**Kick-off: parcel sorting robot for raised chutes**

Our customer runs parcel halls with its own robot fleet and its own workshop. Its new chutes stand at waist height, and staff now lift parcels up to them by hand. It needs a driverless parcel sorting robot that receives parcels at that height, carries them across the hall and unloads itself. Plan for 400 a year.

**Work**
- 100 kg in all: one parcel up to 900 x 700 x 600 mm high, or two up to 400 x 700 x 600 mm and 50 kg each, unloaded separately.
- Parcels leave at 1.5 m/s or more, to either of two opposite sides.
- Travel at 1.8 m/s. A quarter-turn change of direction takes at most 1.5 s.
- 3 hours of work between charges.

**Site**
- Loading tables and chutes are all 810 mm above the floor.
- The hall is a grid of 1300 mm cells, with a printed position code at each centre. Robot and parcel stay inside their cell, also while changing direction.
- Floor joints and dips reach 5 mm. The raised floor allows 300 kg per empty robot.
- Charging posts have three sprung pins in a level row, 40 mm apart and 161 mm above the floor, for 30 A.
- Cardboard dust and wet mopping: IP54.

**Safety**
- ISO 3691-4 applies. From full speed the robot stops within 2 m for a person ahead.
- Stop buttons survive a 300 N push.

**Ownership**
- The customer pays for every repair. One fitter must be able to change a drive wheel or the battery without taking off the load-carrying top.
- Build cost: 12,000 euros or less at this volume.

Processes and suppliers are open.

**Design reasoning**

**What the hall asks of the machine**

I budget 245 kg for the robot, so 345 kg moves when it is loaded. A 600 mm parcel on an 810 mm surface puts its middle 1.1 m up. The machine is therefore tall, and braking matters as much as driving. I set every controlled stop at 1.5 m/s2.

**Two belts on a fixed height**

A tilting tray could unload to both sides, but it would have to lift one edge of a 600 mm high parcel, and two parcels would need two trays. A single wide belt cannot release two parcels separately. I use two belts side by side, each 495 mm wide. A large parcel lies on both, and small ones ride one each.

A lifting column is the other temptation. All tables and chutes stand at 810 mm, so a lift would add a drive and mass for nothing. A fixed pedestal carries the deck.

**Turning inside a 1300 mm cell**

The deck measures 832 x 1175 mm over its rub strips. If the whole robot spun, its corners would sweep a circle of about 1435 mm and leave the cell. So the deck sits on a turntable that turns against the base and keeps its heading. Only the round base spins, and it sweeps 972 mm over its contact strips.

The turntable is a geared slewing ring with a 296 mm bore. A central bearing post would take the place of the slip ring, which feeds the deck. The floor-code camera hangs below it on the spin axis, where the code stays in view during a turn.

A 400 W servo drives the ring through 20:1 and a 20-tooth pinion on 140 teeth. That is 140:1, or 128 degrees/s at 3000 rpm. Deck and load have an inertia of about 236/12 x (1.17² + 0.83²) = 40 kg m2, taking the turning parts at an estimated 136 kg. The rated 160 N m gives 4 rad/s2. Even if the deck did all the turning, a quarter turn would take 0.70 + 0.57 = 1.27 s. The pinion loads its shaft with 160/0.21/cos 20° = 811 N, and 1420 N at the peak; the reducer's bearings take 1700 N.

An upright motor and straight reducer would need about 128 + 85 = 213 mm. Between the floor pads and the bridge plate there are 170 mm, so the reducer is right-angled and the motor lies flat.

**Keeping two tyres on an uneven floor**

Two drive wheels and four castors on a rigid frame would lift a tyre over a dip. Sprung drive wheels would let a tall deck sway. Instead, each drive wheel shares an unsprung rocker with the front castor on its side, hinged 160 mm ahead of the axle. With the mass centred over the axle, the tyres together carry 345 x 9.81 x 200/520 = 1300 N. A 1.5 m/s2 stop needs 518 N, a friction of 0.4.

If both tyres climb 5 mm, the rockers swing 1.1 degrees against the chassis; they are free to 1.8 and then meet rubber buffers. The hinges stand 180 mm up. With the loaded centre of mass estimated at 650 mm, the rear castors lift at 9.81 x 160/(650 - 180) = 3.3 m/s2. Hinges at axle height would bring that down to 2.9.

**Wheel drives that a fitter can undo**

Each wheel needs 345 x 1.5 x 0.1/2 = 26 N m. A 750 W servo and a 15:1 planetary reducer give 34 N m rated, and 2.09 m/s on a 200 mm wheel. The hub runs on two sealed bearings on a hollow steel spindle, so the reducer's shaft only brings torque. Hub and tyre come off without opening the reducer. The ductile iron hub is turned, and polyurethane is cast onto it into three grooves. The rocker's beam is 20 mm aluminium plate, laser cut and then bored.

**Fitting the belt drives into the deck**

A motor in line with its roller would reach 541 + 66 + 98 = 705 mm from the middle, or 1410 mm over both ends. That breaks the cell limit. So each 400 W servo lies inside its belt's loop and drives the roller through 7:1 and a 1:1 toothed belt. 1.5 m/s takes about 3000 rpm, the rated speed. A 10:1 reducer would stop at about 1.4 m/s even at the motor's limit of 4000 rpm.

The pull is 8.4/0.034 = 250 N. A 50 kg parcel drags with about 150 N on the stainless bed at a friction of 0.3. The rollers are 66 mm steel tube, crowned by 0.8 mm to centre the belt. Jack screws in the 16 mm aluminium rails tension it.

Two 40 x 40 x 3 mm steel tubes carry the conveyors. If a 50 kg parcel bore wholly on an outer rail just as it tips off the edge, the nearer tube would take 490 x 639/448 = 700 N, which adds 700 x 313/5100 = 43 MPa.

**Structure and skin for 400 a year**

The chassis is sand-cast A356 aluminium with an 8 mm ribbed floor. A 4 mm steel floor would weigh 31 kg/m2 against 21, and would still need every pad and pillar welded on. The casting wants draft, fillets and pads that can be milled in one set-up. A die-casting tool would not pay back at this volume.

The same sum decides the covers. They are 3 mm ABS, thermoformed over a simple mould and trimmed by router, because injection tools of that size would weigh on the cost aim. Small caps and lenses, at 800 or more a year, are moulded.

The pedestal is rolled and flat 3 mm steel welded round 8 mm flanges, and its foot is faced afterwards. Brackets, pans and housings are laser-cut and folded sheet.

**Power, signals and stopping**

The bought battery holds 50.4 x 38.5 = 1940 Wh. Bought parts also include the servos and drivers, slewing ring, slip ring, castors, safety lidar and safety controller. Deck power and signals rise through the slip ring and the pedestal. Most base looms are tied to two shelves, the posts and the units below the bridge; only those of the turntable's motor, switch and slip ring go up to it.

The lidar looks forward, with four fields up to 2 m. No sensor looks back, so the robot reverses only onto its charger, at 0.1 m/s behind a contact strip.

**Building it and opening it again**

The rockers are built on the bench and lowered into the chassis. Electrics and looms follow from above, then the bridge with its turntable, the battery, the pedestal, the deck and the conveyors. Wheels, doors and covers go on last.

For a wheel change, the base is jacked up and its covers and a two-screw door come off. Once the drive flange, a clamp ring and a circlip are out, the wheel slides off sideways. For the battery, the end fascia comes off, the charging port hangs outside on its lead, and the pack slides out after two screws.

**Check against the brief**

- Parcel sizes: met; the belts span 1036 mm and the deck is 832 mm wide.
- 100 kg: to be tested on the whole machine; the belts have margin by the sums above, and so do the deck's tubes against yield, with 43 of 235 MPa before the deck's own weight. Fatigue of their welds at the deck plate's edge has to be worked out before release.
- Unloading, separately and to both sides: met by calculation. To reach 1.5 m/s in the 415 mm to the edge, a 50 kg parcel takes 50 x 2.7 + 150 = 285 N, of 580 N at the belt's peak.
- Travel speed: met on a dry floor, 1.8 m/s of the 2.09 that the drives reach.
- Quarter turn: met by calculation, 1.27 s.
- Three hours: met at an assumed average of 300 W, 6.5 h.
- 810 mm height: met, the belts' top is drawn at 810 mm.
- Cell: met, 1175 mm with the deck's heading held.
- Position codes: not shown yet. The central camera looks through an 84 mm window, and the buyer must tell us the code's size.
- 5 mm floor: met for one joint or dip at a time, 1.1 of 1.8 degrees.
- 300 kg: met at the 245 kg budget. A sum of the pieces comes nearer 265 kg, which is to be weighed.
- Charging pins: met in position, three contacts at 40 mm pitch and 161 mm height. For the 30 A there are AWG8 leads and a 40 A fuse; the contacts' heating is to be tested and the battery's charging limit confirmed.
- IP54: not met yet. The rubber round the wheel slots opens by a few millimetres as a rocker swings, and the sealed camera looks through open air. Before the test, each slot needs a folded gaiter like the castors', shut through the whole swing; its fold in the 13 mm between floor and drive plate, less the swing, and its end at the wheel door have to be worked out. The deck is open too, by 4 mm or more between underpan and belts, so its board and belt drivers need sealed cases, and its motors and looms sealed plugs.
- Stop within 2 m: to be tested on a dry floor, not met yet on a wet one. Braking from the 2.09 m/s that the drives reach would take 2.09²/3 = 1.46 m. The deck's end can stand 155 mm ahead of the lidar, so a 2 m field would leave only about 0.18 s for reaction. The wheel drivers must therefore be set to 1.8 m/s at most, which brakes in 1.8²/3 = 1.08 m and leaves 0.42 s. The field up to 1.4 m/s is now 1.15 m long and leaves 0.24 s; it must grow to 1.4 m, which leaves (1.4 - 0.155 - 1.4²/3)/1.4 = 0.42 s. The one up to 0.8 m/s must grow from 0.6 to 0.75 m; it and the 0.35 m up to 0.3 m/s then leave more. The ramp also needs a friction of 0.4, and nearly 0.5 with a single 50 kg parcel at the rear, which a freshly mopped floor may not give. On wet floors the top speed must drop until the stop, measured with that rear parcel, fits the field in use at that speed, which costs time.
- ISO 3691-4: not met until the rear is watched, and then to be tested. The blind rear was my trade-off: the strip leads the fascia by only 11 mm, enough for the creep speed alone, and is narrower than the deck. A second safety lidar must watch the rear over the deck's full 1175 mm, since the robot reverses with its deck crosswise. It must come out with the charging port, as it would stand before the battery; its place beside the port, its field round the charging post and its cost have to be worked out.
- 300 N on a stop button: to be tested. Bending alone gives 300 x 95/306 = 93 MPa at the screw holes of the 6 mm knee behind a base button and about 112 MPa in the deck's light channel.
- Wheel and battery changes: met; the deck stays on.
- Cost: not costed, so the 12,000 euros aren't shown. Before release the made parts must be costed and the bought ones quoted, with the second lidar. Thermoformed covers, the sand casting and folded sheet serve it.

**Open points**

The model that follows doesn't have these yet:
- Rear lidar, 1.8 m/s limit, longer front fields and wet-floor speed: they hold up its release, since people walk in the hall.
- Wheel-slot gaiters and sealed cases and plugs in the deck: they hold it up too, since the hall is mopped.

design.py (build123d, millimetres) builds the pieces and their assembly, and ends with product, the parts list, where each made piece names the folder of its shop programs. Its other words: bodies: what moves as one, the first standing still; joins: how the copies of a body hold; joints: a tree, each at 0 in the pose drawn; stops: copies that meet at the end of a range; couples: gears, screws, belts and cables; rolls: how it runs on the floor; order: each copy with the way it comes from, and how far; show: about six seconds of the product at work; along: threaded on before the wire is fixed; carries: the load of its use; yearly: how many are made in a year; spec: the ratings, loads, sizes and flows of such a product; drives: what moves each axis; tools: tool points with their payload; harnesses: wires and cables with their ends, holds and runs, cut to length. Part 1 of 6:

FILE: design.py
"""Twin-belt parcel sorting robot on a raised pedestal.

x runs along the wheel axle and the belts' travel, -y is the charging end, +y the lidar end.
"""

import math
from dataclasses import dataclass
from functools import cache

from build123d import *


# Skin of the base
BASE_R, BASE_W, CORNER_R = 475, 702, 40
SKIN_Z, SKIN_DRAFT, SKIN_T = 63, 2, 3
CROWN_Z, CROWN_R, DOME_R, SHOULDER_R = 265, 335, 226, 7
OPENING_R, SEAM, COVER_SEAM = 334.5, 0.5, 1.5
FASCIA_Y, FASCIA_RAKE, FASCIA_TOP = 260, 11, 214
BROW_X, BROW_Z = 235, 240
PORT_W, PORT_H, PORT_Z = 152, 56, 169
CORNER_ANGLE = 37  # of the corner panels, from the long axis; their sizes are (along the panel, height)
WINDOW_U, WINDOW_W, WINDOW_H, BUTTON_Z = -2, 112, 62, 146
LIGHT_U, LIGHT_Z, LIGHT_ARM, LIGHT_BAR = (-78, 96), (75, 209), 15, 25
LENS_T, GLUE = 2, 0.15
BOOT_WALL, BOOT_FLANGE, BOOT_SQUEEZE = 4.2, 9, 2.2
STOP_U, BUTTON_U, BUTTON_PITCH, PLUG_U, PLUG_D = 20, -18, 28, -42, 12
SKIN_SCREW_Z, COVER_SCREW_Y, FASCIA_SCREW_Y, FASCIA_SCREW_ANGLE = 71, (30, 240), 282, 24
STRIP_ANGLE, STRIP_Z, STRIP_H, STRIP_T, STRIP_LEAD_ANGLE = 43, 39, 10, 10, -41.5
REST_R, REST_ANGLE, REST_T, REST_SCREW, REST_POST, REST_FOAM = (336, 361), 42, 6, (130, 323), 28, (8, 2.5)

# Chassis casting
FLOOR_Z, FLOOR_T, WALL_T, CAST_DRAFT = 25, 8, 4.5, 1.5
SKIRT_Z, LOW_WALL, END_WALL, WHEEL_BOX, SIDE_WALL = 61, 79, 126, 165, 180
END_WALL_X, WHEEL_BOX_Y, SIDE_WALL_X, SIDE_WALL_Y = 190, 100, 333, 292
DOOR_X, DOOR_EAR, SCREEN_R, SCREEN_T = 334.5, (21, 16), 118, 1.5  # the wall before each wheel comes off
DOOR_SEAM = 1  # its two seams run down through the skirt
LEAD_NOTCH_W, LEAD_NOTCH_Z, TOW_Z, TOW_ANGLE = 40, 96, 76, 3.7
SKIN_GAP, LAND_W = 2.5, 22  # the covers clear the raw wall and lie on milled lands
PAD_Z, RIB_Z, RIB_W, RIB_PITCH = 46, 41, 8, 100
BOSS_WIDTH = 4  # in diameters of its screw; a stouter boss would freeze after the ribs that feed it
SILL_X, SILL_Y, SILL_WAIST = (204, 252), (-226, 242), 242
WHEEL_SLOT_X, WHEEL_SLOT_L, WIPER_X, WIPER_T = (269, 333), 192, 255, 2
CAMERA_WINDOW, SHROUD_FOOT, RING_LIGHT_R = 84, 100, 26
SQUEEZE = 0.3  # of a soft seal against its seat

# Wheel drives
TRACK, WHEEL_D, WHEEL_W, RIM_D = 610, 200, 50, 184
AXLE_Z = WHEEL_D / 2
PLATE_X, PLATE_T, PLATE_R = 272, 20, 62
SPIGOT_D, SPIGOT_L, SPINDLE_D, SPINDLE_T, SPINDLE_BORE = 84, 6, 120, 7, 36
SPINDLE_PCD, SPINDLE_SHOULDER, SPINDLE_L = 100, 13, 50
WHEEL_BEARING = (45, 75, 16)  # 6009-2RS
HUB_SEAT, HUB_FACE, HUB_PCD = -20, 18, 92  # along the axle from the tread's middle
FLANGE_D, FLANGE_T, SLEEVE_D, SLEEVE_L = 110, 7, 34, 50
RIM_GROOVES, RIM_GROOVE = (-14, 0, 14), (6, 2)  # they key the tyre
GUARD_R, GUARD_W, GUARD_DRAFT, GUARD_SCREW, CUP_T = 106, 59, 1, (91, 92), 2

# Castors and rockers
CASTOR_X, CASTOR_Y, CASTOR_D, CASTOR_W, CASTOR_GAP = 120, 360, 75, 20, 14
CASTOR_H, CASTOR_TRAIL, CASTOR_TOP, CASTOR_HOLES, CASTOR_WELL = 105, 22, (100, 80), (80, 60), 150
GAITER_R, GAITER_T, GAITER_FOLD, GAITER_LIP = 63, 1.2, (66, 80), 1.2
CARRIER_W, CARRIER_T, CARRIER_BOSSES = 80, 8, ((208, -328), (28, -388))
# Each drive wheel shares a rocker with the front castor on its side, so each tyre keeps its load in a dip of its own.
# The hinges stand high: in a hard stop the tyres slip before the rear castors lift.
HINGE_Y, HINGE_Z, SWING, PIN_D, EAR_R = 160, 180, 3, 25, 32
PIN_FLANGE, PIN_PCD, SHIM, HINGE_PLAY = (60, 6), 42, (35, 0.3), 0.1
ARM_X, ARM_Y, ARM_Z = PLATE_X - PLATE_T, (-98, 322), (62, 118)
FRAME_Y, FRAME_T, LEG_Y, LEG_H, LEG_SCREW_Y, LEG_DOWEL_Y = (285, 406), 10, (244, 328), 28, (256, 283, 310), (269.5, 296.5)
BLOCK_T, BLOCK_Y, BLOCK_L, BLOCK_FOOT, BLOCK_HOLES, BLOCK_WINDOW = 40, 174, 76, (124, 16), (20, 106), (40, 68)
LIMITER_X, LIMITER_Y, LIMITER_STEM, LIMITER_D, CAP_T = 28, 340, 16, 30, 2.5
LIMITER_GAP, LIMITER_BUFFER, FREE_SWING = 6, 12, 1.8  # a rocker swings freely so far each way, and then into a buffer

# Turntable and pedestal
DISC_D, DISC_T, DISC_Z, DISC_SEAL = 662, 6, 259, 4
DRUM_R, DRUM_FLATS, DRUM_T, DRUM_TOP = 240, 436, 3, 680
DRUM_FLANGE_T, DRUM_BORE, DRUM_PCD, RING_BOLTS, DRUM_DOWEL_ANGLE = 8, 356, 390, 12, 7.5
DOWEL_SLOT = 1  # the second hole of a dowelled pair is a slot, so much longer than wide
POST_X, POST_Y, POST_D, BRIDGE_Z, BRIDGE_T, RING_SEAT = 228, 200, 30, 216, 10, 2
RING_BORE, RING_RACE, RING_PCD, RING_H, RING_STEP, TOOTH_W = 296, 354, 320, 30, 5, 25
MODULE, RING_TEETH, PINION_TEETH, BACKLASH, PINION_HUB = 3, 140, 20, 0.25, 6
PINION_Y = MODULE * (RING_TEETH + PINION_TEETH) / 2
PINION_WASHER_D, PINION_WASHER_T = 28, 4
HOME_R, HOME_ANGLE, SLIP_D, SLIP_PCD, SLIP_STUB, SLIP_FLATS = 188, 45, 56, 68, 24, 20

# Deck
DECK_L, DECK_W, BELT_TOP, BELT_W, BELT_T = 1170, 832, 810, 495, 2
PAN_FLOOR, PAN_KNEE, PAN_LIP, PAN_T, PAN_SCREW_Y = 610, 716, 736, 2, 560
NIP_GUARD = 10  # leaves 4 to the belt on the drive roller
NIP_GAP, NIP_BAR, NIP_ANGLE, CHEEK_T = 4, 8, 42, 3
IDLER_GUARD_X, IDLER_GUARD_H, IDLER_GUARD_TAB = (25, 58), 57, 30  # from the idler's axis; it leaves 3.4 to the roller
RISER_X, RISER_WAY, RISER_D, COWL_H, COWL_T = -70, 100, 13, 30, 2.5
HATCH, HATCH_Y, HATCH_LAP, HATCH_SCREWS = (224, 204), -364, (24, 14), (248, 168)
DECK_BOARD_Y, BOARD_CARRIER, FUSE_POSTS = -372, (236, 100, 43), (20, -2)
HOUSING_Z, HOUSING_W, HOUSING_T, HOUSING_SCREW_X = (746, 828), 63, 2, (-290, -100, 100, 290)
END_CAP_L, END_CAP_R, END_CAP_T = 16, 14, 2.2
BAR_L, BAR_H, BAR_Z = 500, 10, 795
RUB_H, RUB_T = 12, 2.5
BUMPER, BUMPER_Z, BUMPER_POST, BUMPER_POSTS, BUMPER_PITCH = (796, 30, 6), 740, 35, 6, 156
EYE_X, EYE_W, DECK_STOP_Y = (-363, -48, 48, 363), 34, 559
DOCK_W, DOCK_H = 44, 16
ROLLER_X, ROLLER_D, ROLLER_WALL, ROLLER_L, ROLLER_END_L = 380, 66, 3, 500, 18
CROWN, CROWN_L = 0.8, 100  # keeps the belt in the middle
ROLLER_Z = BELT_TOP - BELT_T - ROLLER_D / 2
ROLLER_BEARING = (20, 47, 14)  # 6204-2RS
RAIL_L, RAIL_H, RAIL_T, RAIL_Y = 820, 80, 16, 525
RAIL_TOP = BELT_TOP - BELT_T
SPAN = RAIL_Y - RAIL_T
SPAN_Y = (RAIL_Y + RAIL_T) / 2
BEAM_X, BEAM, BEAM_WALL, BEAM_L = 224, 40, 3, 1106
RIVET_NUT_HOLE, RIVET_NUT_HEAD, RIVET_NUT_L, RIVET_NUT_THREAD = 9, (9.9, 0.6), 14.5, 6.5
DECK_PLATE_W, DECK_PLATE_L, DECK_PLATE_T, TIE_W = 504, 440, 6, 40
MEMBER_X, MEMBER_W, MEMBER_H, BED_T, BED_X, BED_FLANGE_X = (-250, -65, 120, 331), 16, 35, 2, (-338, 359), ((-296, 150), (322, 340))
BED_NOSE, BED_NOSE_ANGLE = 10, 10  # the bed ends 3 from the drive roller, and over the idler's guard
IDLER_X, TAKE_UP, SLACK = 374, 15, 8  # the idler moves out to lengthen the belt's path by 1.7%, and in to fit the belt
NOTCH_X, NOTCH_W, NOTCH_TIE_Z, BEAM_DOWEL_X = 180, 34, 753, 11
PULLEY_TEETH, PULLEY_PITCH, PULLEY_CENTRES, PULLEY_L = 30, 5, 90, 28  # HTD 5M
PULLEY_SET = 5  # the reducer slides so far to tension the toothed belt
CHANNEL_L, CHANNEL_W, CHANNEL_TOP, CHANNEL_T, CHANNEL_SCREW_X, CHANNEL_SCREW_Z = 510, 35, 823, 2, (-170, 0, 170), 774

# Electrics in the base
BATTERY, BATTERY_Y, RUNNER_X, RUNNER_W, BATTERY_LUG, BATTERY_PIN = (380, 190, 80), -263, 172, 30, 22, (150, 22)
BATTERY_POST, BATTERY_POSTS, BATTERY_WAY = 80, ((143, -196), (143, -268)), 256
DRIVER, DRIVER_AT = (42, 160, 140), (309, 203)
COMPUTER, CONVERTER, BAY_AT = (40, 130, 104), (40, 130, 62), (300, -198)
SMALL_DRIVER, SMALL_DRIVER_AT, BELT_DRIVER_Y, LUG = (32, 120, 72), (-115, 108), 190, 14
SAFETY, SAFETY_AT, CONTACTOR, CONTACTORS_AT = (45, 100, 64), (120, 222), (50, 37, 50), ((-82, 12), (82, 12))
BOARD_T, STANDOFF = 1.6, 8
POWER_BOARD, POWER_BOARD_Y, CONTROL_BOARD, CONTROL_BOARD_AT, DECK_BOARD = (240, 130), -170, (160, 104), (92, 132), (210, 90)
TRAY_X, TRAY_Y, TRAY_T, TRAY_SCREWS = 195, (58, 250), 6, ((0, 70), (-150, 238), (18, 238), (182, 150))
SHELF_X, SHELF_W, SHELF_Y, SHELF_Z, SHELF_FOOT, LANE_PITCH = 127, 136, (-40, 52), 180, 24, 22
CAMERA, CAMERA_Z, CAMERA_FOOT_Y = (56, 56, 40), 148, -68
LIDAR_Y, LIDAR_Z, LIDAR_D, LIDAR_FOOT_Y, BRACKET_T = 432, 131, 52, 394, 3
HOOD_W, HOOD_H, HOOD_BACK, HOOD_T, HOOD_FOAM, HOOD_SQUEEZE = 168, 71, 30, 1.5, (10, 6), 2.2
CAULK_W, CAULK_L = 8, 52.5
HOOD_CABLES = {"data": (4, 4.5), "field": (6.3, -3.5)}  # diameter, and height over the grommet's middle
GROMMET = (15, 20, 25)  # bore, hole, flange
PANEL_R, PANEL_T, PANEL_SCREW_R, PANEL_SCREW_U = 450, 2, 430, (-33, 2)
PANEL_FOOT, PANEL_FOOT_U, KNEE_T, KNEE_TOP = 30, (-45, 17), 6, BUTTON_Z - 14
CHARGER, CHARGER_Y, CONTACT, CONTACT_PITCH, BUFFER = (166, 70, 20), 436, (26, 24, 8), 40, 15
BUFFER_GRID, CONTACT_DROP, CONTACT_GUARD, CONTACT_GUARD_SCREWS = (128, 40), 8, (116, 56, 2), ((-13, 18), (0, 18), (13, 18), (-20, -22), (20, -22))
CONTACT_BOSS, CHARGER_SCREW = 14, (55, -397)


@dataclass(frozen=True)
class Servo:
    """Flange and shaft of a servo motor."""

    frame: float
    length: float
    pilot: float
    pcd: float
    screw: float
    shaft: float
    shaft_l: float
    brake: bool


@dataclass(frozen=True)
class Reducer:
    """Round output flange and keyed shaft of a planetary reducer."""

    d: float
    length: float
    pilot: float
    pcd: float
    screw: float
    shaft: float
    shaft_l: float
    key: float
    key_l: float
    ratio: int


WHEEL_SERVO = Servo(80, 138, 70, 90, 6, 19, 32, True)  # 750 W frame
TURN_SERVO = Servo(60, 128, 50, 70, 5, 14, 28, True)  # 400 W frame
BELT_SERVO = Servo(60, 98, 50, 70, 5, 14, 28, False)  # 400 W frame
WHEEL_REDUCER = Reducer(80, 85, 60, 70, 6, 20, 40, 6, 28, 15)
TURN_REDUCER = Reducer(80, 112, 60, 70, 6, 20, 36, 6, 25, 20)  # length: down to the input's axis
BELT_REDUCER = Reducer(60, 66, 40, 52, 5, 14, 38, 5, 25, 7)
ANGLE_INPUT, SERVO_FLANGE, SOCKET_OUT = 76, 8, 12

COARSE = {3: 0.5, 4: 0.7, 5: 0.8, 6: 1, 8: 1.25, 10: 1.5, 12: 1.75}
CLEAR = {3: 3.4, 4: 4.5, 5: 5.5, 6: 6.6, 8: 9, 10: 11}
SUNK_HEAD = 2.24  # ISO 10642 head, in diameters
KEY_RISE = {5: 2, 6: 2.5}  # DIN 6885: how far a key stands out of its shaft
KEY_ROOM, LEAD_IN = 0.3, 0.5
EDGE_BREAK = 0.3  # of cut edges that a hand meets
SHUT_OFF = 3  # degrees to the pull, where a mould's halves shut on each other
SEAT_GRIP, SEAT_SLIP = 0.02, 0.02  # an N7 seat under the bearing's diameter, an H7 seat over it
SHAFT_GRIP, SHAFT_SLIP = 0.01, 0.02  # a k5 seat over the bearing's bore, a g6 seat under it


# ---------------------------------------------------------------- features that many pieces share

ON_FLOOR = (Align.CENTER, Align.CENTER, Align.MIN)
HANGING = (Align.CENTER, Align.CENTER, Align.MAX)
UP, DOWN = (0, 0, 1), (0, 0, -1)
RIGHT, LEFT, AHEAD, BACK = (1, 0, 0), (-1, 0, 0), (0, 1, 0), (0, -1, 0)


def sin(degrees):
    return math.sin(math.radians(degrees))


def cos(degrees):
    return math.cos(math.radians(degrees))


def tan(degrees):
    return math.tan(math.radians(degrees))


def facing(out, *points):
    """Places at these points, with z along out."""
    return [Plane(origin=point, z_dir=out).location for point in points]


def bolt_circle(pcd, count, z, start=0, out=UP):
    return facing(out, *[(pcd / 2 * cos(start + k * 360 / count), pcd / 2 * sin(start + k * 360 / count), z) for k in range(count)])


def corners(width, length, z, out=UP):
    return facing(out, *[(i * width / 2, j * length / 2, z) for i in (-1, 1) for j in (-1, 1)])


def within(frames, places):
    """Each of the places in each of the frames."""
    return [frame * place for frame in frames for place in places]


def spot(place, x=0, y=0, z=0):
    """A point of a placed piece, in the frame that it is placed in."""
    return [round(v, 3) + 0.0 for v in (place * Pos(x, y, z)).position]


def way(place, x=0, y=0, z=1):
    """A direction of a placed piece, likewise."""
    return [round(v, 5) + 0.0 for v in (place * Pos(x, y, z)).position - place.position]


@dataclass
class Holes:
    """Like holes. Each place lies on the face, z pointing out. The d of a tapped hole is its thread."""

    places: list
    d: float
    depth: float
    tapped: bool = False
    reamed: bool = False
    blind: bool = False
    sink: float = 0
    counterbore: tuple = ()
    lead: float = 0  # chamfer at the counterbore's mouth
    fine: float = 0

    @property
    def pitch(self):
        return self.fine or COARSE[self.d]

    @property
    def drill_d(self):
        return round(self.d - self.pitch + 0.01, 1) if self.tapped else round(self.d - 0.2 * self.reamed, 2)

    @property
    def drill_depth(self):
        """To the end of the drill's full diameter."""
        return self.depth + self.blind * (math.ceil(3 * self.pitch) if self.tapped else 2 * self.reamed)

    def seats(self, above=0):
        """Where the screws' heads bear."""
        return [place * Pos(0, 0, above - (self.counterbore[1] if self.counterbore else 0)) for place in self.places]


def half_section(*points):
    """A turned outline of (radius, z) points, to revolve about z."""
    with BuildSketch(Plane.XZ) as outline:
        Polygon(*points, align=None)
    return outline.sketch


def drill(*sets):
    """Cuts these sets of holes into the part that is being built."""
    for holes in sets:
        r = holes.d / 2
        side = [(r, 0.5)]
        if holes.sink:
            side = [(holes.sink / 2, 0.5), (holes.sink / 2, 0), (r, r - holes.sink / 2)]
        if holes.counterbore:
            wide, deep = holes.counterbore
            mouth = [(wide / 2 + holes.lead + 0.5, 0.5), (wide / 2, -holes.lead)] if holes.lead else [(wide / 2, 0.5)]
            side = [*mouth, (wide / 2, -deep), (r, -deep)]
        side.append((r, -holes.depth))
        if holes.drill_depth > holes.depth:
            side += [(holes.drill_d / 2, -holes.depth), (holes.drill_d / 2, -holes.drill_depth)]
        point = holes.blind * holes.drill_d / 2 / tan(59)
        cutter = Solid.revolve(half_section((0, 0.5), *side, (0, -holes.drill_depth - point)).face(), 360, Axis.Z)
        add([cutter.moved(place) for place in holes.places], mode=Mode.SUBTRACT)


def span(u, v, radius=0, mode=Mode.ADD):
    """A rectangle from u[0] to u[1] and v[0] to v[1] in the sketch that is being drawn."""
    with Locations((sum(u) / 2, sum(v) / 2)):
        if radius:
            RectangleRounded(abs(u[1] - u[0]), abs(v[1] - v[0]), radius, mode=mode)
        else:
            Rectangle(abs(u[1] - u[0]), abs(v[1] - v[0]), mode=mode)


def at_points(sketch, *points):
    """The sketch's corners nearest to these points."""
    return [sketch.vertices().sort_by_distance((*point, 0))[0] for point in points]


def folded(plane, points, t, radius=None):
    """The section of a bent sheet: one face follows the points, the metal lies to their left."""
    radius = radius or t
    path = [Vector(*point) for point in points]
    ways = [(b - a).normalized() for a, b in zip(path, path[1:])]
    left = [Vector(-way.Y, way.X) for way in ways]
    other = [p + (a + b) * (t / (1 + a.dot(b))) for p, a, b in zip(path, [left[0], *left], [*left, left[-1]])]
    with BuildSketch(plane) as section:
        Polygon(*[(p.X, p.Y) for p in path + other[::-1]], align=None)
        for near, far, before, after in zip(path[1:], other[1:], ways, ways[1:]):
            inner, outer = (far, near) if before.cross(after).Z > 0 else (near, far)
            fillet(at_points(section, (inner.X, inner.Y)), radius)
            fillet(at_points(section, (outer.X, outer.Y)), radius + t)
    return section.sketch


def gear_outline(teeth, z):
    """Involute teeth of 20 degrees, one of them on +x."""
    pitch_r = MODULE * teeth / 2
    base_r, root_r, tip_r = pitch_r * cos(20), pitch_r - 1.25 * MODULE, pitch_r + MODULE

    def involute(r):
        angle = math.acos(min(base_r / r, 1))
        return math.tan(angle) - angle

    def flank(r, tooth, side):
        half = (math.pi * MODULE / 2 - BACKLASH / 2) / (2 * pitch_r) + involute(pitch_r) - involute(r)
        angle = 2 * math.pi * tooth / teeth + side * half
        return r * math.cos(angle), r * math.sin(angle)

    start_r = max(base_r, root_r)
    with BuildLine() as tooth:
        for side in (-1, 1):
            ThreePointArc(*[flank(r, 0, side) for r in (start_r, 0.6 * start_r + 0.4 * tip_r, tip_r)])
            if root_r < start_r:
                Line(flank(root_r, 0, side), flank(start_r, 0, side))
        ThreePointArc(*[flank(tip_r, 0, side) for side in (-1, 0, 1)])
        ThreePointArc(flank(root_r, 0, 1), flank(root_r, 0.5, 0), flank(root_r, 1, -1))
    return Pos(0, 0, z) * Face(Wire([edge.rotate(Axis.Z, k * 360 / teeth) for k in range(teeth) for edge in tooth.edges()]))


def keyway(bore, key):
    """Broaches a DIN 6885 keyway on the +x side of the part's bore."""
    with BuildSketch() as slot:
        span((0, bore / 2 + KEY_RISE[key] + KEY_ROOM), (-key / 2, key / 2))
    extrude(slot.sketch, amount=100, both=True, mode=Mode.SUBTRACT)


def keyseat(shaft, key, length, z):
    """Mills a DIN 6885 key's seat into the +x side of the part, with its middle at z."""
    with BuildSketch(Plane.YZ.offset(shaft / 2 + KEY_RISE[key] - key)) as slot:
        with Locations((0, z)):
            SlotOverall(length, key, rotation=90)
    extrude(slot.sketch, amount=key, mode=Mode.SUBTRACT)


# ---------------------------------------------------------------- covers of the base


def plan(inset, z):
    """The base's outline, a circle with two flats, so far inside the skin at this height."""
    inset += (z - SKIN_Z) * tan(SKIN_DRAFT)
    with BuildSketch(Plane.XY.offset(z)) as outline:
        Circle(BASE_R - inset)
        Rectangle(BASE_W - 2 * inset, 3 * BASE_R, mode=Mode.INTERSECT)
        fillet(outline.vertices(), CORNER_R - inset)
    return outline.sketch


@cache
def skin(inset=0.0):
    """The domed body of the base, or what lies inset within it."""
    with BuildPart() as body:
        extrude(plan(inset, FLOOR_Z), amount=CROWN_Z, taper=SKIN_DRAFT)
        with BuildSketch(Plane.YZ):
            with BuildLine():
                Polyline((0, 0), (0, CROWN_Z - inset), (CROWN_R, CROWN_Z - inset))
                dome = CenterArc((CROWN_R, CROWN_Z - DOME_R), DOME_R - inset, 90, -50)
                Polyline(dome @ 1, ((dome @ 1).X, 0), (0, 0))
            make_face()
        revolve(axis=Axis.Z, mode=Mode.INTERSECT)
        shoulder = [e for e in body.faces().filter_by(GeomType.TORUS).edges() if min(math.hypot(v.X, v.Y) for v in e.vertices()) > CROWN_R + 1]
        fillet(shoulder, SHOULDER_R - inset)
    return body.part


def corner_plane(side, radius):
    """An upright plane across the right (1) or left (-1) corner of the charging end, facing out."""
    out = Vector(side * sin(CORNER_ANGLE), -cos(CORNER_ANGLE))
    return Plane(origin=out * radius, x_dir=(cos(CORNER_ANGLE), side * sin(CORNER_ANGLE)), z_dir=out)


def light_outline(side, margin):
    """The C of a corner light, open toward the middle and narrowed by the margin."""
    (tip, back), (low, high) = LIGHT_U, LIGHT_Z
    with BuildSketch() as shape:
        span((side * (tip - 50), side * (back - margin)), (low + margin, high - margin), 14 - margin)
        span((side * (tip - 80), side * (back - LIGHT_BAR + margin)), (low + LIGHT_ARM - margin, high - LIGHT_ARM + margin), 14 + margin, Mode.SUBTRACT)
        span((side * (tip - 80), side * (tip + margin)), (0, CROWN_Z), mode=Mode.SUBTRACT)
        fillet(shape.vertices().group_by(Axis.X)[0 if side > 0 else -1], 3)
    return shape.sketch


def rake_y(z, grow):
    """Where the fascia's raked edge crosses the side at this height."""
    return grow - FASCIA_Y - (z - SKIN_Z) * tan(FASCIA_RAKE)


def brow_outline(grow):
    """The fascia seen from the end: level at the corners, with a brow over the middle."""
    top = FASCIA_TOP + grow
    with BuildSketch() as outline:
        with BuildLine():
            Polyline((BROW_X, top), (BASE_R, top), (BASE_R, 0), (-BASE_R, 0), (-BASE_R, top), (-BROW_X, top))
            ThreePointArc((-BROW_X, top), (0, BROW_Z + grow), (BROW_X, top))
        make_face()
        fillet(at_points(outline, (BROW_X, top), (-BROW_X, top)), 200)
    return outline.sketch


def rake_outline(grow):
    """The fascia's return, seen from the side."""
    top, corner = FASCIA_TOP + grow, -BASE_R * cos(CORNER_ANGLE)
    with BuildSketch() as outline:
        Polygon((rake_y(0, grow), 0), (rake_y(top, grow), top), (corner, top), (corner, CROWN_Z), (-2 * BASE_R, CROWN_Z), (-2 * BASE_R, 0), align=None)
        fillet(at_points(outline, (rake_y(top, grow), top)), 16 + grow)
    return outline.sketch


def fascia_field(grow):
    with BuildPart() as field:
        extrude(Plane.XZ * brow_outline(grow), amount=BASE_R + 20, dir=(0, -1, 0))
        extrude(Plane.YZ * rake_outline(grow), amount=BASE_W, both=True, mode=Mode.INTERSECT)
    return field.part


def on_side(side, y, z=SKIN_SCREW_Z, inset=0.0):
    x = BASE_W / 2 - (z - SKIN_Z) * tan(SKIN_DRAFT)
    return facing((side * cos(SKIN_DRAFT), 0, sin(SKIN_DRAFT)), (side * x, y, z))[0] * Pos(0, 0, -inset)


def on_end(angle, z=SKIN_SCREW_Z, inset=0.0):
    r = BASE_R - (z - SKIN_Z) * tan(SKIN_DRAFT)
    return Rot(0, 0, angle) * facing((0, -cos(SKIN_DRAFT), sin(SKIN_DRAFT)), (0, -r, z))[0] * Pos(0, 0, -inset)


SIDES = (1, -1)
ENDS = [Location(), Rot(0, 0, 180)]
SKIN_HOLE = 7  # lets a shell float 1 each way on its M5 screws
COVER_HOLES = Holes([on_side(side, -y) for side in SIDES for y in COVER_SCREW_Y], SKIN_HOLE, SKIN_T + 1)
FASCIA_HOLES = Holes([place for side in SIDES for place in (on_side(side, -FASCIA_SCREW_Y), on_end(side * FASCIA_SCREW_ANGLE))], SKIN_HOLE, SKIN_T + 1)


def make_cover():
    with BuildPart() as cover:
        add(skin())
        add(skin(SKIN_T), mode=Mode.SUBTRACT)
        with Locations((0, -COVER_SEAM / 2, SKIN_Z)):
            Box(2 * BASE_R, 2 * BASE_R, CROWN_Z, align=(Align.CENTER, Align.MAX, Align.MIN), mode=Mode.INTERSECT)
        Cylinder(OPENING_R, 3 * CROWN_Z, mode=Mode.SUBTRACT)
        add(fascia_field(COVER_SEAM), mode=Mode.SUBTRACT)
        drill(COVER_HOLES)
    return cover.part


def port_outline():
    with BuildSketch() as port:
        with Locations((0, PORT_Z)):
            RectangleRounded(PORT_W, PORT_H, 5)
    return port.sketch


def corner_openings(side):
    """Slots behind a lens, and at the right corner the window of the buttons."""
    (tip, back), (low, high) = LIGHT_U, LIGHT_Z
    with BuildSketch() as openings:
        for z in (low + LIGHT_ARM / 2, high - LIGHT_ARM / 2):
            span((side * (tip + 5), side * (back - LIGHT_BAR)), (z - 4, z + 4), 3.5)
        span((side * (back - LIGHT_BAR + 4), side * (back - LIGHT_BAR + 12)), (low + 26, high - 26), 3.5)
        if side > 0:
            with Locations((WINDOW_U, BUTTON_Z)):
                RectangleRounded(WINDOW_W, WINDOW_H, 12)
    return openings.sketch


def make_fascia():
    with BuildPart() as fascia:
        add(skin())
        add(skin(SKIN_T), mode=Mode.SUBTRACT)
        add(fascia_field(0), mode=Mode.INTERSECT)
        split(bisect_by=Plane.XY.offset(SKIN_Z))
        extrude(Plane.XZ * port_outline(), amount=2 * BASE_R, mode=Mode.SUBTRACT)
        for side in SIDES:
            extrude(corner_plane(side, PANEL_R) * corner_openings(side), amount=50, mode=Mode.SUBTRACT)
        drill(FASCIA_HOLES)
    return fascia.part


def make_cover_gasket():  # foam in the seams to the other cover, to the fascia and to the skirt
    def behind(y, z, x=Align.CENTER):
        return Pos(0, y, z) * Box(2 * BASE_R, 2 * BASE_R, CROWN_Z, align=(x, Align.MAX, Align.MIN), mode=Mode.PRIVATE)

    half = behind(COVER_SEAM / 2, SKIRT_Z, Align.MIN) + behind(-COVER_SEAM / 2, SKIRT_Z, Align.MAX)
    cover = behind(-COVER_SEAM / 2, SKIN_Z) - fascia_field(COVER_SEAM)
    with BuildPart() as gasket:
        add(skin())
        add(skin(SKIN_T), mode=Mode.SUBTRACT)
        add(half, mode=Mode.INTERSECT)
        Cylinder(OPENING_R, 3 * CROWN_Z, mode=Mode.SUBTRACT)
        add(fascia_field(0), mode=Mode.SUBTRACT)
        add(cover, mode=Mode.SUBTRACT)
    return gasket.part


def make_fascia_gasket():  # foam in the seam to the skirt
    with BuildPart() as gasket:
        extrude(plan(0, SKIN_Z) - plan(SKIN_T, SKIN_Z), amount=SKIRT_Z - SKIN_Z)
        add(fascia_field(0), mode=Mode.INTERSECT)
    return gasket.part


def make_right_lens():
    with BuildPart() as lens:
        extrude(corner_plane(1, PANEL_R - 30) * light_outline(1, 0), amount=70)
        add(skin(-GLUE - LENS_T), mode=Mode.INTERSECT)
        add(skin(-GLUE), mode=Mode.SUBTRACT)
    return lens.part


def make_left_lens():
    with BuildPart() as lens:
        add(make_right_lens())
        mirror(about=Plane.YZ, mode=Mode.REPLACE)
    return lens.part


def make_contact_strip():
    """It leads the fascia by 11, and the robot stops in 7.5 from its creep of 0.1 m/s; faster, it runs only behind the lidar's field."""
    r = BASE_R - (STRIP_Z - SKIN_Z) * tan(SKIN_DRAFT) + GLUE
    with BuildPart() as strip:
        with BuildSketch(Plane.XZ.rotated((0, 0, -90 - STRIP_ANGLE))) as section:
            with Locations(Location((r, STRIP_Z), SKIN_DRAFT)):
                Rectangle(STRIP_T, STRIP_H, align=(Align.MIN, Align.CENTER))
            fillet(section.vertices().sort_by(Axis.X)[-2:], 4)
        revolve(axis=Axis.Z, revolution_arc=2 * STRIP_ANGLE)
    return strip.part


REST_HOLES = Holes(facing(UP, *[(side * REST_SCREW[0], -REST_SCREW[1], REST_T) for side in SIDES]), CLEAR[5], REST_T, sink=5 * SUNK_HEAD)


def rest_arc(radii, height):
    with BuildPart() as arc:
        with BuildSketch(Plane.XZ.rotated((0, 0, -90 - REST_ANGLE))):
            span(radii, (0, height))
        revolve(axis=Axis.Z, revolution_arc=2 * REST_ANGLE)
    return arc.part


def make_cover_rest():  # carries a cover's rim beside the disc
    with BuildPart() as rest:
        add(rest_arc(REST_R, REST_T))
        drill(REST_HOLES)
    return rest.part


def make_cover_seal():
    return rest_arc((REST_R[0], REST_R[0] + REST_FOAM[0]), REST_FOAM[1])


# ---------------------------------------------------------------- chassis


def lug_places(size, z=0):
    """The two screws of a boxed unit that stands on lugs."""
    return facing(UP, *[(0, end * (size[1] + LUG) / 2, z) for end in SIDES])


def board_holes(size, z=BOARD_T):
    """At the corners, and two more where contactors weigh or fuses are pushed in."""
    middle = {POWER_BOARD: [(0, end * (size[1] / 2 - 5)) for end in SIDES], DECK_BOARD: [(side * FUSE_POSTS[0], FUSE_POSTS[1]) for side in SIDES]}
    return corners(size[0] - 10, size[1] - 10, z) + facing(UP, *[(x, y, z) for x, y in middle.get(size, ())])


def panel_place(side):
    """A corner panel's frame: origin under its face on the pads, -y outward."""
    return Rot(0, 0, side * CORNER_ANGLE) * Pos(0, -PANEL_R, PAD_Z)


def panel_feet(side, z=0):
    return facing(UP, *[(side * u, PANEL_R - PANEL_SCREW_R, z) for u in PANEL_SCREW_U])


def on_pads(*points):
    return facing(UP, *[(x, y, PAD_Z) for x, y in points])


PAD_T = PAD_Z - FLOOR_Z
DRIVER_PLACES = [Pos(DRIVER_AT[0], DRIVER_AT[1], PAD_Z), Pos(-DRIVER_AT[0], DRIVER_AT[1], PAD_Z) * Rot(0, 0, 180)]
COMPUTER_PLACE = Pos(BAY_AT[0], BAY_AT[1], PAD_Z)
CONVERTER_PLACE = Pos(-BAY_AT[0], BAY_AT[1], PAD_Z)
POWER_BOARD_PLACE = Pos(0, POWER_BOARD_Y, PAD_Z + STANDOFF)
BUSH = (PIN_D, 32, 20, 39, 3.5)  # bore, outside, length, flange, its thickness
BLOCKS = [Pos(side * POST_X, BLOCK_Y, PAD_Z) for side in SIDES]
BLOCK_DOWELS = Holes(facing(DOWN, *[(0, end * BLOCK_L / 2, 0) for end in SIDES]), 8, 10, reamed=True, blind=True)
JAMB_Y, DOOR_SCREW = WHEEL_BOX_Y + DOOR_SEAM, (DOOR_X + 5.5, WHEEL_BOX_Y + DOOR_EAR[0] - 9)
CARRIER_POINTS = [(side * x, y) for x, y in CARRIER_BOSSES for side in SIDES]
CHASSIS_HOLES = {
    "hinge blocks": Holes(within(BLOCKS, corners(*BLOCK_HOLES, 0)), 8, PAD_T, tapped=True),
    "dowels": Holes(within(within(BLOCKS, BLOCK_DOWELS.places), [Rot(180, 0, 0)]), 8.05, 11, reamed=True, blind=True),
    "doors": Holes(within(ENDS, facing(UP, *[(DOOR_SCREW[0], end * DOOR_SCREW[1], LOW_WALL) for end in SIDES])), 5, 13, tapped=True, blind=True),
    "battery": Holes(on_pads(*[(side * x, y) for x, y in BATTERY_POSTS for side in SIDES]), 6, 13, tapped=True, blind=True),
    "power board": Holes(within([POWER_BOARD_PLACE], board_holes(POWER_BOARD, -STANDOFF)), 3, 8, tapped=True, blind=True),
    "castor carrier": Holes(facing(UP, *[(x, y, CASTOR_H) for x, y in CARRIER_POINTS]), 8, 20, tapped=True, blind=True),
    "posts": Holes(on_pads(*[(side * POST_X, -POST_Y) for side in SIDES]), 12, PAD_T, tapped=True),
    "limiters": Holes(on_pads(*[(side * LIMITER_X, LIMITER_Y) for side in SIDES]), 10, PAD_T, tapped=True),
    "boxes": Holes(within(DRIVER_PLACES, lug_places(DRIVER)) + within([COMPUTER_PLACE, CONVERTER_PLACE], lug_places(COMPUTER)), 5, 13, tapped=True, blind=True),
    "panels": Holes([end * panel_place(side) * foot for side in SIDES for end in ENDS for foot in panel_feet(side)], 5, 13, tapped=True, blind=True),
    "tray": Holes(on_pads(*TRAY_SCREWS), 5, 13, tapped=True, blind=True),
    "camera": Holes(on_pads(*[(side * 18, CAMERA_FOOT_Y) for side in SIDES]), 5, 13, tapped=True, blind=True),
    "lidar": Holes(on_pads(*[(side * 18, LIDAR_FOOT_Y) for side in SIDES]), 5, 13, tapped=True, blind=True),
}
BOSSES = ("battery", "power board", "boxes", "panels", "tray", "camera", "lidar")
SHELL_SEATS = within(ENDS, COVER_HOLES.seats(-SKIN_T) + FASCIA_HOLES.seats(-SKIN_T))
SKIN_SEATS = [seat for seat in SHELL_SEATS if abs(seat.position.Y) > WHEEL_BOX_Y]
SKIN_TAPS = [
    Holes([p for p in SKIN_SEATS if -SIDE_WALL_Y < p.position.Y < -WHEEL_BOX_Y], 5, 12, tapped=True, blind=True),
    Holes([p for p in SKIN_SEATS if not -SIDE_WALL_Y < p.position.Y < -WHEEL_BOX_Y], 5, 14, tapped=True),
]
LEAD_HOLES = Holes(within(ENDS, [on_end(STRIP_LEAD_ANGLE, STRIP_Z + 1)]), 7, 21)
TOW_TAPS = [  # for a towing eye
    Holes([on_end(0, TOW_Z, SKIN_T + SKIN_GAP)], 10, 12, tapped=True),
    Holes([on_end(side * TOW_ANGLE, TOW_Z, SKIN_T + SKIN_GAP) for side in SIDES], 6, 12, tapped=True),
]


def pad_outlines():
    """The machined pads on the floor."""
    with BuildSketch(Plane.XY.offset(FLOOR_Z + FLOOR_T)) as pads:
        for side in SIDES:
            span([side * x for x in SILL_X], SILL_Y, 14)
            span((side * SILL_WAIST, side * PLATE_X), (POST_D - POST_Y, BLOCK_Y - BLOCK_FOOT[0] / 2 - 4), 5, Mode.SUBTRACT)  # the rocker swings here
        fillet([v for v in pads.vertices() if abs(v.X) == SILL_X[1] and abs(v.Y) < POST_Y], 4)
        span((-LIMITER_X - 14, LIMITER_X + 14), (LIMITER_Y - 16, LIMITER_Y + 16), 14)
        for name in BOSSES:
            with Locations(*[(p.position.X, p.position.Y) for p in CHASSIS_HOLES[name].places]):
                Circle(BOSS_WIDTH * CHASSIS_HOLES[name].d / 2)
    return pads.sketch


def skin_lands(stock):
    """The lands on the wall under the covers' screws."""
    with BuildPart() as lands:
        with BuildSketch(Plane.XY.offset(SKIRT_Z - 1)):
            for seat in SKIN_SEATS:
                (x, y, _), (out_x, out_y, _) = spot(seat), way(seat)
                with Locations(Location((x, y), math.degrees(math.atan2(out_y, out_x)))):
                    Rectangle(4 * SKIN_GAP, LAND_W)
        extrude(amount=LOW_WALL - SKIRT_Z + 1, taper=2 * CAST_DRAFT)
        extrude(plan(SKIN_T - stock, FLOOR_Z), amount=LOW_WALL, taper=SKIN_DRAFT, mode=Mode.INTERSECT)
    return lands.part


def wall_notch(u0, u1, z):
    """A drafted gap in the wall's top, in the sketch that is being drawn."""
    lean = (CROWN_Z - z) * tan(3)
    Polygon((u0, z), (u1, z), (u1 + lean, CROWN_Z), (u0 - lean, CROWN_Z), align=None)


def doorway(half, top):
    """The drafted opening before a wheel, in the sketch that is being drawn."""
    lean = (top - FLOOR_Z) * tan(CAST_DRAFT)
    Polygon((-half, FLOOR_Z), (half, FLOOR_Z), (half + lean, top), (-half - lean, top), align=None)


def chassis_casting(stock=0.0):
    """The chassis as cast, with this much stock on its pads and lands."""
    floor = FLOOR_Z + FLOOR_T
    inset = SKIN_T + SKIN_GAP
    with BuildPart() as casting:
        extrude(plan(inset, FLOOR_Z), amount=WHEEL_BOX - FLOOR_Z, taper=SKIN_DRAFT)
        extrude(plan(0, FLOOR_Z), amount=SKIRT_Z - FLOOR_Z, taper=SKIN_DRAFT)
        room = extrude(plan(inset + WALL_T, WHEEL_BOX + 1), amount=WHEEL_BOX + 1 - floor, taper=CAST_DRAFT, mode=Mode.PRIVATE)
        mirror(room, about=Plane.XY.offset(WHEEL_BOX + 1), mode=Mode.SUBTRACT)
        with BuildSketch(Plane.YZ):  # the wall is low along the sides, with seats for the doors' ears
            wall_notch(WHEEL_BOX_Y + DOOR_EAR[0], 2 * BASE_R, LOW_WALL)
            wall_notch(-2 * BASE_R, -WHEEL_BOX_Y - DOOR_EAR[0], LOW_WALL)
            wall_notch(-BASE_R, BASE_R, LOW_WALL + stock)
        lowered = extrude(amount=BASE_R, both=True, mode=Mode.PRIVATE)
        with BuildSketch(Plane.XZ):  # and higher across the ends
            with Locations((0, LOW_WALL - 1)):
                Trapezoid(2 * END_WALL_X, END_WALL - LOW_WALL + 1, 87, align=(Align.CENTER, Align.MIN))
        add(lowered - extrude(amount=3 * BASE_R, both=True, mode=Mode.PRIVATE), mode=Mode.SUBTRACT)
        with BuildSketch(Plane.XZ):  # the charging lead lies here while the port hangs outside
            wall_notch(-LEAD_NOTCH_W / 2, LEAD_NOTCH_W / 2, LEAD_NOTCH_Z)
        extrude(amount=BASE_R, mode=Mode.SUBTRACT)
        add(skin_lands(min(stock, SKIN_GAP)))
        with BuildSketch(Plane.XY.offset(floor)):  # walls of the bays beside the battery
            for side in SIDES:
                span((side * (SIDE_WALL_X - 6.5), side * (SIDE_WALL_X + 6.5)), (-SIDE_WALL_Y, -WHEEL_BOX_Y - DOOR_EAR[0] - 4))
        extrude(amount=SIDE_WALL - floor, taper=CAST_DRAFT)
        extrude(pad_outlines(), amount=PAD_Z + stock - floor, taper=2 * CAST_DRAFT)
        with BuildSketch(Plane.XY.offset(floor)):  # pillars of the castor carrier
            with Locations(*CARRIER_POINTS):
                Circle(13)
        extrude(amount=CASTOR_H + stock - floor, taper=CAST_DRAFT)
        fillet(casting.edges().filter_by_position(Axis.Z, floor - 0.01, floor + 0.01), 3)
        for a, b in rib_lines():
            run = Vector(*b) - Vector(*a)
            with BuildSketch(Plane(origin=(*a, floor - 1), x_dir=(-run.Y, run.X), z_dir=run)):
                Trapezoid(RIB_W + 2, RIB_Z - floor + 1, 80, align=(Align.CENTER, Align.MIN))
            extrude(amount=run.length)
        with BuildSketch(Plane.XY.offset(FLOOR_Z)):
            for side in SIDES:
                span([side * x for x in WHEEL_SLOT_X], (-WHEEL_SLOT_L / 2, WHEEL_SLOT_L / 2), 3)
            RectangleRounded(CAMERA_WINDOW, CAMERA_WINDOW, 12)
        extrude(amount=FLOOR_T + 4, taper=-CAST_DRAFT, mode=Mode.SUBTRACT)
        for side in SIDES:
            with BuildSketch(Plane.YZ.offset(side * (WHEEL_SLOT_X[1] - SEAM))):
                doorway(JAMB_Y, WHEEL_BOX)
            extrude(amount=side * BASE_R, mode=Mode.SUBTRACT)
        with Locations(corners(2 * CASTOR_X, 2 * CASTOR_Y, FLOOR_Z - 1)):
            Cone(CASTOR_WELL / 2, CASTOR_WELL / 2 + 0.5, FLOOR_T + 4, align=ON_FLOOR, mode=Mode.SUBTRACT)
    return casting.part


def rib_lines():
    across = [((-POST_X, y), (POST_X, y)) for y in (-POST_Y, -RIB_PITCH, RIB_PITCH, POST_Y)]
    along = [((side * RIB_PITCH, 84 - CASTOR_Y), (side * RIB_PITCH, CASTOR_Y - 84)) for side in SIDES]
    spine = [((0, -RIB_PITCH), (0, 12 - BASE_R)), ((0, RIB_PITCH), (0, LIMITER_Y))]
    struts = [((side * POST_X, -POST_Y), pillar) for side, pillar in zip(SIDES, CARRIER_POINTS)]
    return across + along + spine + struts


def make_chassis():
    with BuildPart() as chassis:
        add(chassis_casting())
        drill(*CHASSIS_HOLES.values(), *SKIN_TAPS, *TOW_TAPS, LEAD_HOLES)
    return chassis.part


DOOR_TAPS = Holes([seat for seat in SHELL_SEATS if abs(seat.position.Y) < WHEEL_BOX_Y and seat.position.X > 0], 5, 14, tapped=True)
DOOR_HOLES = Holes(CHASSIS_HOLES["doors"].seats(DOOR_EAR[1])[:2], CLEAR[5], DOOR_EAR[1], counterbore=(9, 1))
EAR_ROOT = JAMB_Y + DOOR_SEAM


def door_casting():
    """The wall of a wheel box with its length of skirt, as cast; it is drawn where it stands on the right."""
    with BuildSketch(Plane.YZ.offset(DOOR_X)) as wall:
        doorway(WHEEL_BOX_Y, LOW_WALL)
        span((-WHEEL_BOX_Y - DOOR_EAR[0], WHEEL_BOX_Y + DOOR_EAR[0]), (LOW_WALL - 2.5, LOW_WALL + DOOR_EAR[1]), 2)
        span((-WHEEL_BOX_Y, WHEEL_BOX_Y), (LOW_WALL, WHEEL_BOX), 3)
    with BuildSketch(Plane.YZ.offset(DOOR_X)) as skirt:
        doorway(WHEEL_BOX_Y, SKIRT_Z + SEAM)
    with BuildSketch(Plane.YZ.offset(DOOR_X)) as land:
        span((-COVER_SCREW_Y[0] - LAND_W / 2, COVER_SCREW_Y[0] + LAND_W / 2), (SKIRT_Z - 5, LOW_WALL), 3)
    with BuildPart() as casting:
        for outline, inset in ((wall, SKIN_T + SKIN_GAP), (skirt, 0), (land, SKIN_T)):
            limit = extrude(plan(inset, FLOOR_Z - 1), amount=WHEEL_BOX, taper=SKIN_DRAFT, mode=Mode.PRIVATE)
            add(extrude(outline.sketch, amount=LAND_W, taper=CAST_DRAFT, mode=Mode.PRIVATE) & limit)
    return casting.part


def make_wheel_door():
    """With the covers and this door off, drive flange and wheel slide off their spindle."""
    with BuildPart() as door:
        add(door_casting())
        with BuildSketch(Plane.YZ):
            for end in SIDES:
                span((end * EAR_ROOT, end * BASE_R), (0, LOW_WALL))
        extrude(amount=BASE_W, mode=Mode.SUBTRACT)
        drill(DOOR_HOLES, DOOR_TAPS)
    return door.part


def make_wheel_screen():  # lines the door; the wheel guard's seal slides on it
    with BuildPart() as screen:
        with BuildSketch() as outline:
            with Locations((0, AXLE_Z)):
                Circle(SCREEN_R)
            span((-SCREEN_R, SCREEN_R), (-SCREEN_R, LOW_WALL + DOOR_SEAM), mode=Mode.SUBTRACT)
            doorway(WHEEL_BOX_Y, AXLE_Z)
            fillet([v for v in outline.vertices() if v.Y < AXLE_Z - 1], 2)
        extrude(amount=SCREEN_T)
    return screen.part


def make_door_gasket():  # foam on each jamb
    with BuildPart() as gasket:
        Box(10, DOOR_SEAM + SQUEEZE, LOW_WALL - FLOOR_Z - 3, align=(Align.MIN, Align.CENTER, Align.MIN))
    return gasket.part




def on_plate(*points):
    """Places on a drive plate's face, from the robot's (y, z)."""
    return facing(UP, *[(y, z - AXLE_Z, 0) for y, z in points])


LEG_SCREW_Z = ARM_Z[0] + LEG_H / 2
HINGE_EYE = on_plate((HINGE_Y, HINGE_Z))

PLATE_HOLES = {
    "spindle": Holes(bolt_circle(SPINDLE_PCD, 6, 0), 6, PLATE_T, tapped=True),
    "wheel guard": Holes(on_plate(*[(side * GUARD_SCREW[0], GUARD_SCREW[1]) for side in SIDES]), 4, PLATE_T, tapped=True),
    "pin screws": Holes(within(HINGE_EYE, bolt_circle(PIN_PCD, 4, 0, 45)), 6, PLATE_T, tapped=True),
    "castor frame": Holes(on_plate(*[(y, LEG_SCREW_Z) for y in LEG_SCREW_Y]), 10, PLATE_T, tapped=True),
    "dowels": Holes(on_plate(*[(y, LEG_SCREW_Z) for y in LEG_DOWEL_Y]), 8, PLATE_T, reamed=True),
}


def drive_plate_outline():
    edges = [z - AXLE_Z for z in ARM_Z]
    with BuildSketch() as outline:
        span(ARM_Y, edges, 8)
        Circle(PLATE_R)
        span((-PLATE_R, PLATE_R), (PAD_Z - AXLE_Z, -AXLE_Z), mode=Mode.SUBTRACT)
        span((HINGE_Y - EAR_R, HINGE_Y + EAR_R), (0, HINGE_Z - AXLE_Z))
        with Locations(HINGE_EYE):
            Circle(EAR_R)
        roots = [(side * math.sqrt(PLATE_R**2 - z**2), z) for side in SIDES for z in edges] + [(HINGE_Y + side * EAR_R, edges[1]) for side in SIDES]
        fillet(at_points(outline, *roots), 10)
    return outline.sketch


def make_drive_plate():
    """The beam of a rocker. Both faces are alike, so it serves left and right."""
    with BuildPart() as plate:
        extrude(drive_plate_outline(), amount=-PLATE_T)
        Cylinder(SPIGOT_D / 2, 3 * PLATE_T, mode=Mode.SUBTRACT)
        drill(Holes(HINGE_EYE, PIN_D, PLATE_T), *PLATE_HOLES.values())
        chamfer([edge for edge in plate.edges().filter_by(GeomType.CIRCLE) if round(2 * edge.radius) in (SPIGOT_D, PIN_D)], LEAD_IN)
    return plate.part


def cup(r, depth, draft, inset=0):
    """The body of a moulded cup that opens downward from z = 0, or what lies inset within it."""
    with BuildPart() as body:
        with Locations((0, 0, -inset)):
            Cone(r - inset + depth * tan(draft), r - inset + inset * tan(draft), depth - inset, align=HANGING)
        fillet(body.edges().sort_by(Axis.Z)[-1], 1.5 * CUP_T - inset)
    return body.part


GUARD_CUP = (GUARD_R, GUARD_W, GUARD_DRAFT)
GUARD_HOLES = Holes(PLATE_HOLES["wheel guard"].places, CLEAR[4], CUP_T)


def guard_body():
    with BuildPart() as body:
        add(cup(*GUARD_CUP))
        split(bisect_by=Plane((0, FLOOR_Z - AXLE_Z, -GUARD_W / 2), z_dir=(0, cos(SHUT_OFF), -sin(SHUT_OFF))))
    return body.part


def make_wheel_guard():
    """Shuts the wheel off from the electrics; its ends hang into the floor's slot."""
    with BuildPart() as guard:
        add(guard_body())
        add(cup(*GUARD_CUP, CUP_T), mode=Mode.SUBTRACT)
        Cylinder(SPINDLE_D / 2 + 0.5, 3 * CUP_T, mode=Mode.SUBTRACT)
        drill(GUARD_HOLES)
    return guard.part


def make_guard_seal():
    """Pushed over the guard's rim, it bears on the screen."""
    rim, reach = GUARD_R + GUARD_W * tan(GUARD_DRAFT), DOOR_X - SCREEN_T - PLATE_X + SQUEEZE
    with BuildPart() as seal:
        with BuildSketch(Plane.XZ):
            span((rim - CUP_T - 1.2, rim + 1.2), (-reach, 6 - GUARD_W), 1)
            span((rim - CUP_T, rim - 0.1), (-GUARD_W, 0), mode=Mode.SUBTRACT)
        revolve(axis=Axis.Z)
        split(bisect_by=Plane.ZX.offset(FLOOR_Z + FLOOR_T + WIPER_T - AXLE_Z))
    return seal.part


def make_slot_wiper():
    """Lies on the floor round a wheel's slot and bears on the guard."""
    near, far = (math.sqrt((GUARD_R + x * tan(GUARD_DRAFT) - SQUEEZE) ** 2 - (AXLE_Z - FLOOR_Z - FLOOR_T - WIPER_T) ** 2) for x in (0, GUARD_W))
    edge = WHEEL_SLOT_X[1]
    with BuildPart() as wiper:
        with BuildSketch() as outline:
            span((WIPER_X, edge - 2), (-JAMB_Y, JAMB_Y), 2)
            span((WIPER_X, edge), (-WHEEL_SLOT_L / 2 + 2, WHEEL_SLOT_L / 2 - 2))
            Polygon((PLATE_X + SQUEEZE, -near), (edge, -far), (edge, far), (PLATE_X + SQUEEZE, near), align=None, mode=Mode.SUBTRACT)
            fillet(at_points(outline, (PLATE_X, near), (PLATE_X, -near)), 2 * CUP_T)
        extrude(amount=WIPER_T)
    return wiper.part


def turned(outside, inside=()):
    """Revolves the part between two lists of (diameter, z) that both run from top to bottom."""
    inside = inside or [(0, outside[0][1]), (0, outside[-1][1])]
    revolve(half_section(*[(d / 2, z) for d, z in [*outside, *inside[::-1]]]), Axis.Z)


def rod(d, top, bottom, edge=0.5):
    """A plain diameter with chamfered ends; a negative edge chamfers a bore."""
    return [(d - 2 * edge, top), (d, top - abs(edge)), (d, bottom + abs(edge)), (d - 2 * edge, bottom)]


CIRCLIP_Z = SPINDLE_SHOULDER + 2 * WHEEL_BEARING[2]
CIRCLIP_GROOVE = (42.5, 1.85)  # DIN 471 for a shaft of 45
SPINDLE_SEAT = WHEEL_BEARING[0] - SHAFT_SLIP
SPINDLE_NOSE = [(WHEEL_BEARING[0] - 2, SPINDLE_L), (SPINDLE_SEAT, SPINDLE_L - 1), (SPINDLE_SEAT, SPINDLE_SHOULDER), (52, SPINDLE_SHOULDER), (52, SPINDLE_T), (SPINDLE_D - 1, SPINDLE_T), (SPINDLE_D, SPINDLE_T - 0.5), (SPINDLE_D, 0)]
SPINDLE_SPIGOT = [(SPIGOT_D - 0.04, 0), (SPIGOT_D - 0.04, 1 - SPIGOT_L), (SPIGOT_D - 2, -SPIGOT_L)]
SPINDLE_INSIDE = [(SPINDLE_BORE + 1, SPINDLE_L), (SPINDLE_BORE, SPINDLE_L - 0.5), (SPINDLE_BORE, 4 - SPIGOT_L)]
SPINDLE_PILOT = [(WHEEL_REDUCER.pilot, 4 - SPIGOT_L), (WHEEL_REDUCER.pilot, 0.5 - SPIGOT_L), (WHEEL_REDUCER.pilot + 1, -SPIGOT_L)]
SPINDLE_HOLES = Holes(bolt_circle(SPINDLE_PCD, 6, SPINDLE_T), CLEAR[6], SPINDLE_T, sink=6 * SUNK_HEAD)
SPINDLE_REDUCER_HOLES = Holes(bolt_circle(WHEEL_REDUCER.pcd, 4, SPINDLE_T, 45), CLEAR[6], SPINDLE_T + SPIGOT_L, counterbore=(11, 6.5))


def make_spindle():
    with BuildPart() as spindle:
        turned(SPINDLE_NOSE + SPINDLE_SPIGOT, SPINDLE_INSIDE + SPINDLE_PILOT)
        with BuildSketch(Plane.XY.offset(CIRCLIP_Z)):
            Circle(WHEEL_BEARING[0])
            Circle(CIRCLIP_GROOVE[0] / 2, mode=Mode.SUBTRACT)
        extrude(amount=CIRCLIP_GROOVE[1], mode=Mode.SUBTRACT)
        drill(SPINDLE_HOLES, SPINDLE_REDUCER_HOLES)
    return spindle.part


HUB_OUTSIDE = rod(RIM_D, WHEEL_W / 2, -WHEEL_W / 2)
HUB_INSIDE = [(FLANGE_D + 1, WHEEL_W / 2), (FLANGE_D, WHEEL_W / 2 - 0.5), (FLANGE_D, HUB_FACE), (WHEEL_BEARING[1] + 2, HUB_FACE), (WHEEL_BEARING[1] - SEAT_GRIP, HUB_FACE - 1), (WHEEL_BEARING[1] - SEAT_GRIP, HUB_SEAT), (68, HUB_SEAT), (68, 2 - WHEEL_W / 2)]
HUB_DISH = [(RIM_D - 14, 2 - WHEEL_W / 2), (RIM_D - 10, -WHEEL_W / 2)]
HUB_TAPS = Holes(bolt_circle(HUB_PCD, 6, HUB_FACE), 6, 15, tapped=True, blind=True)
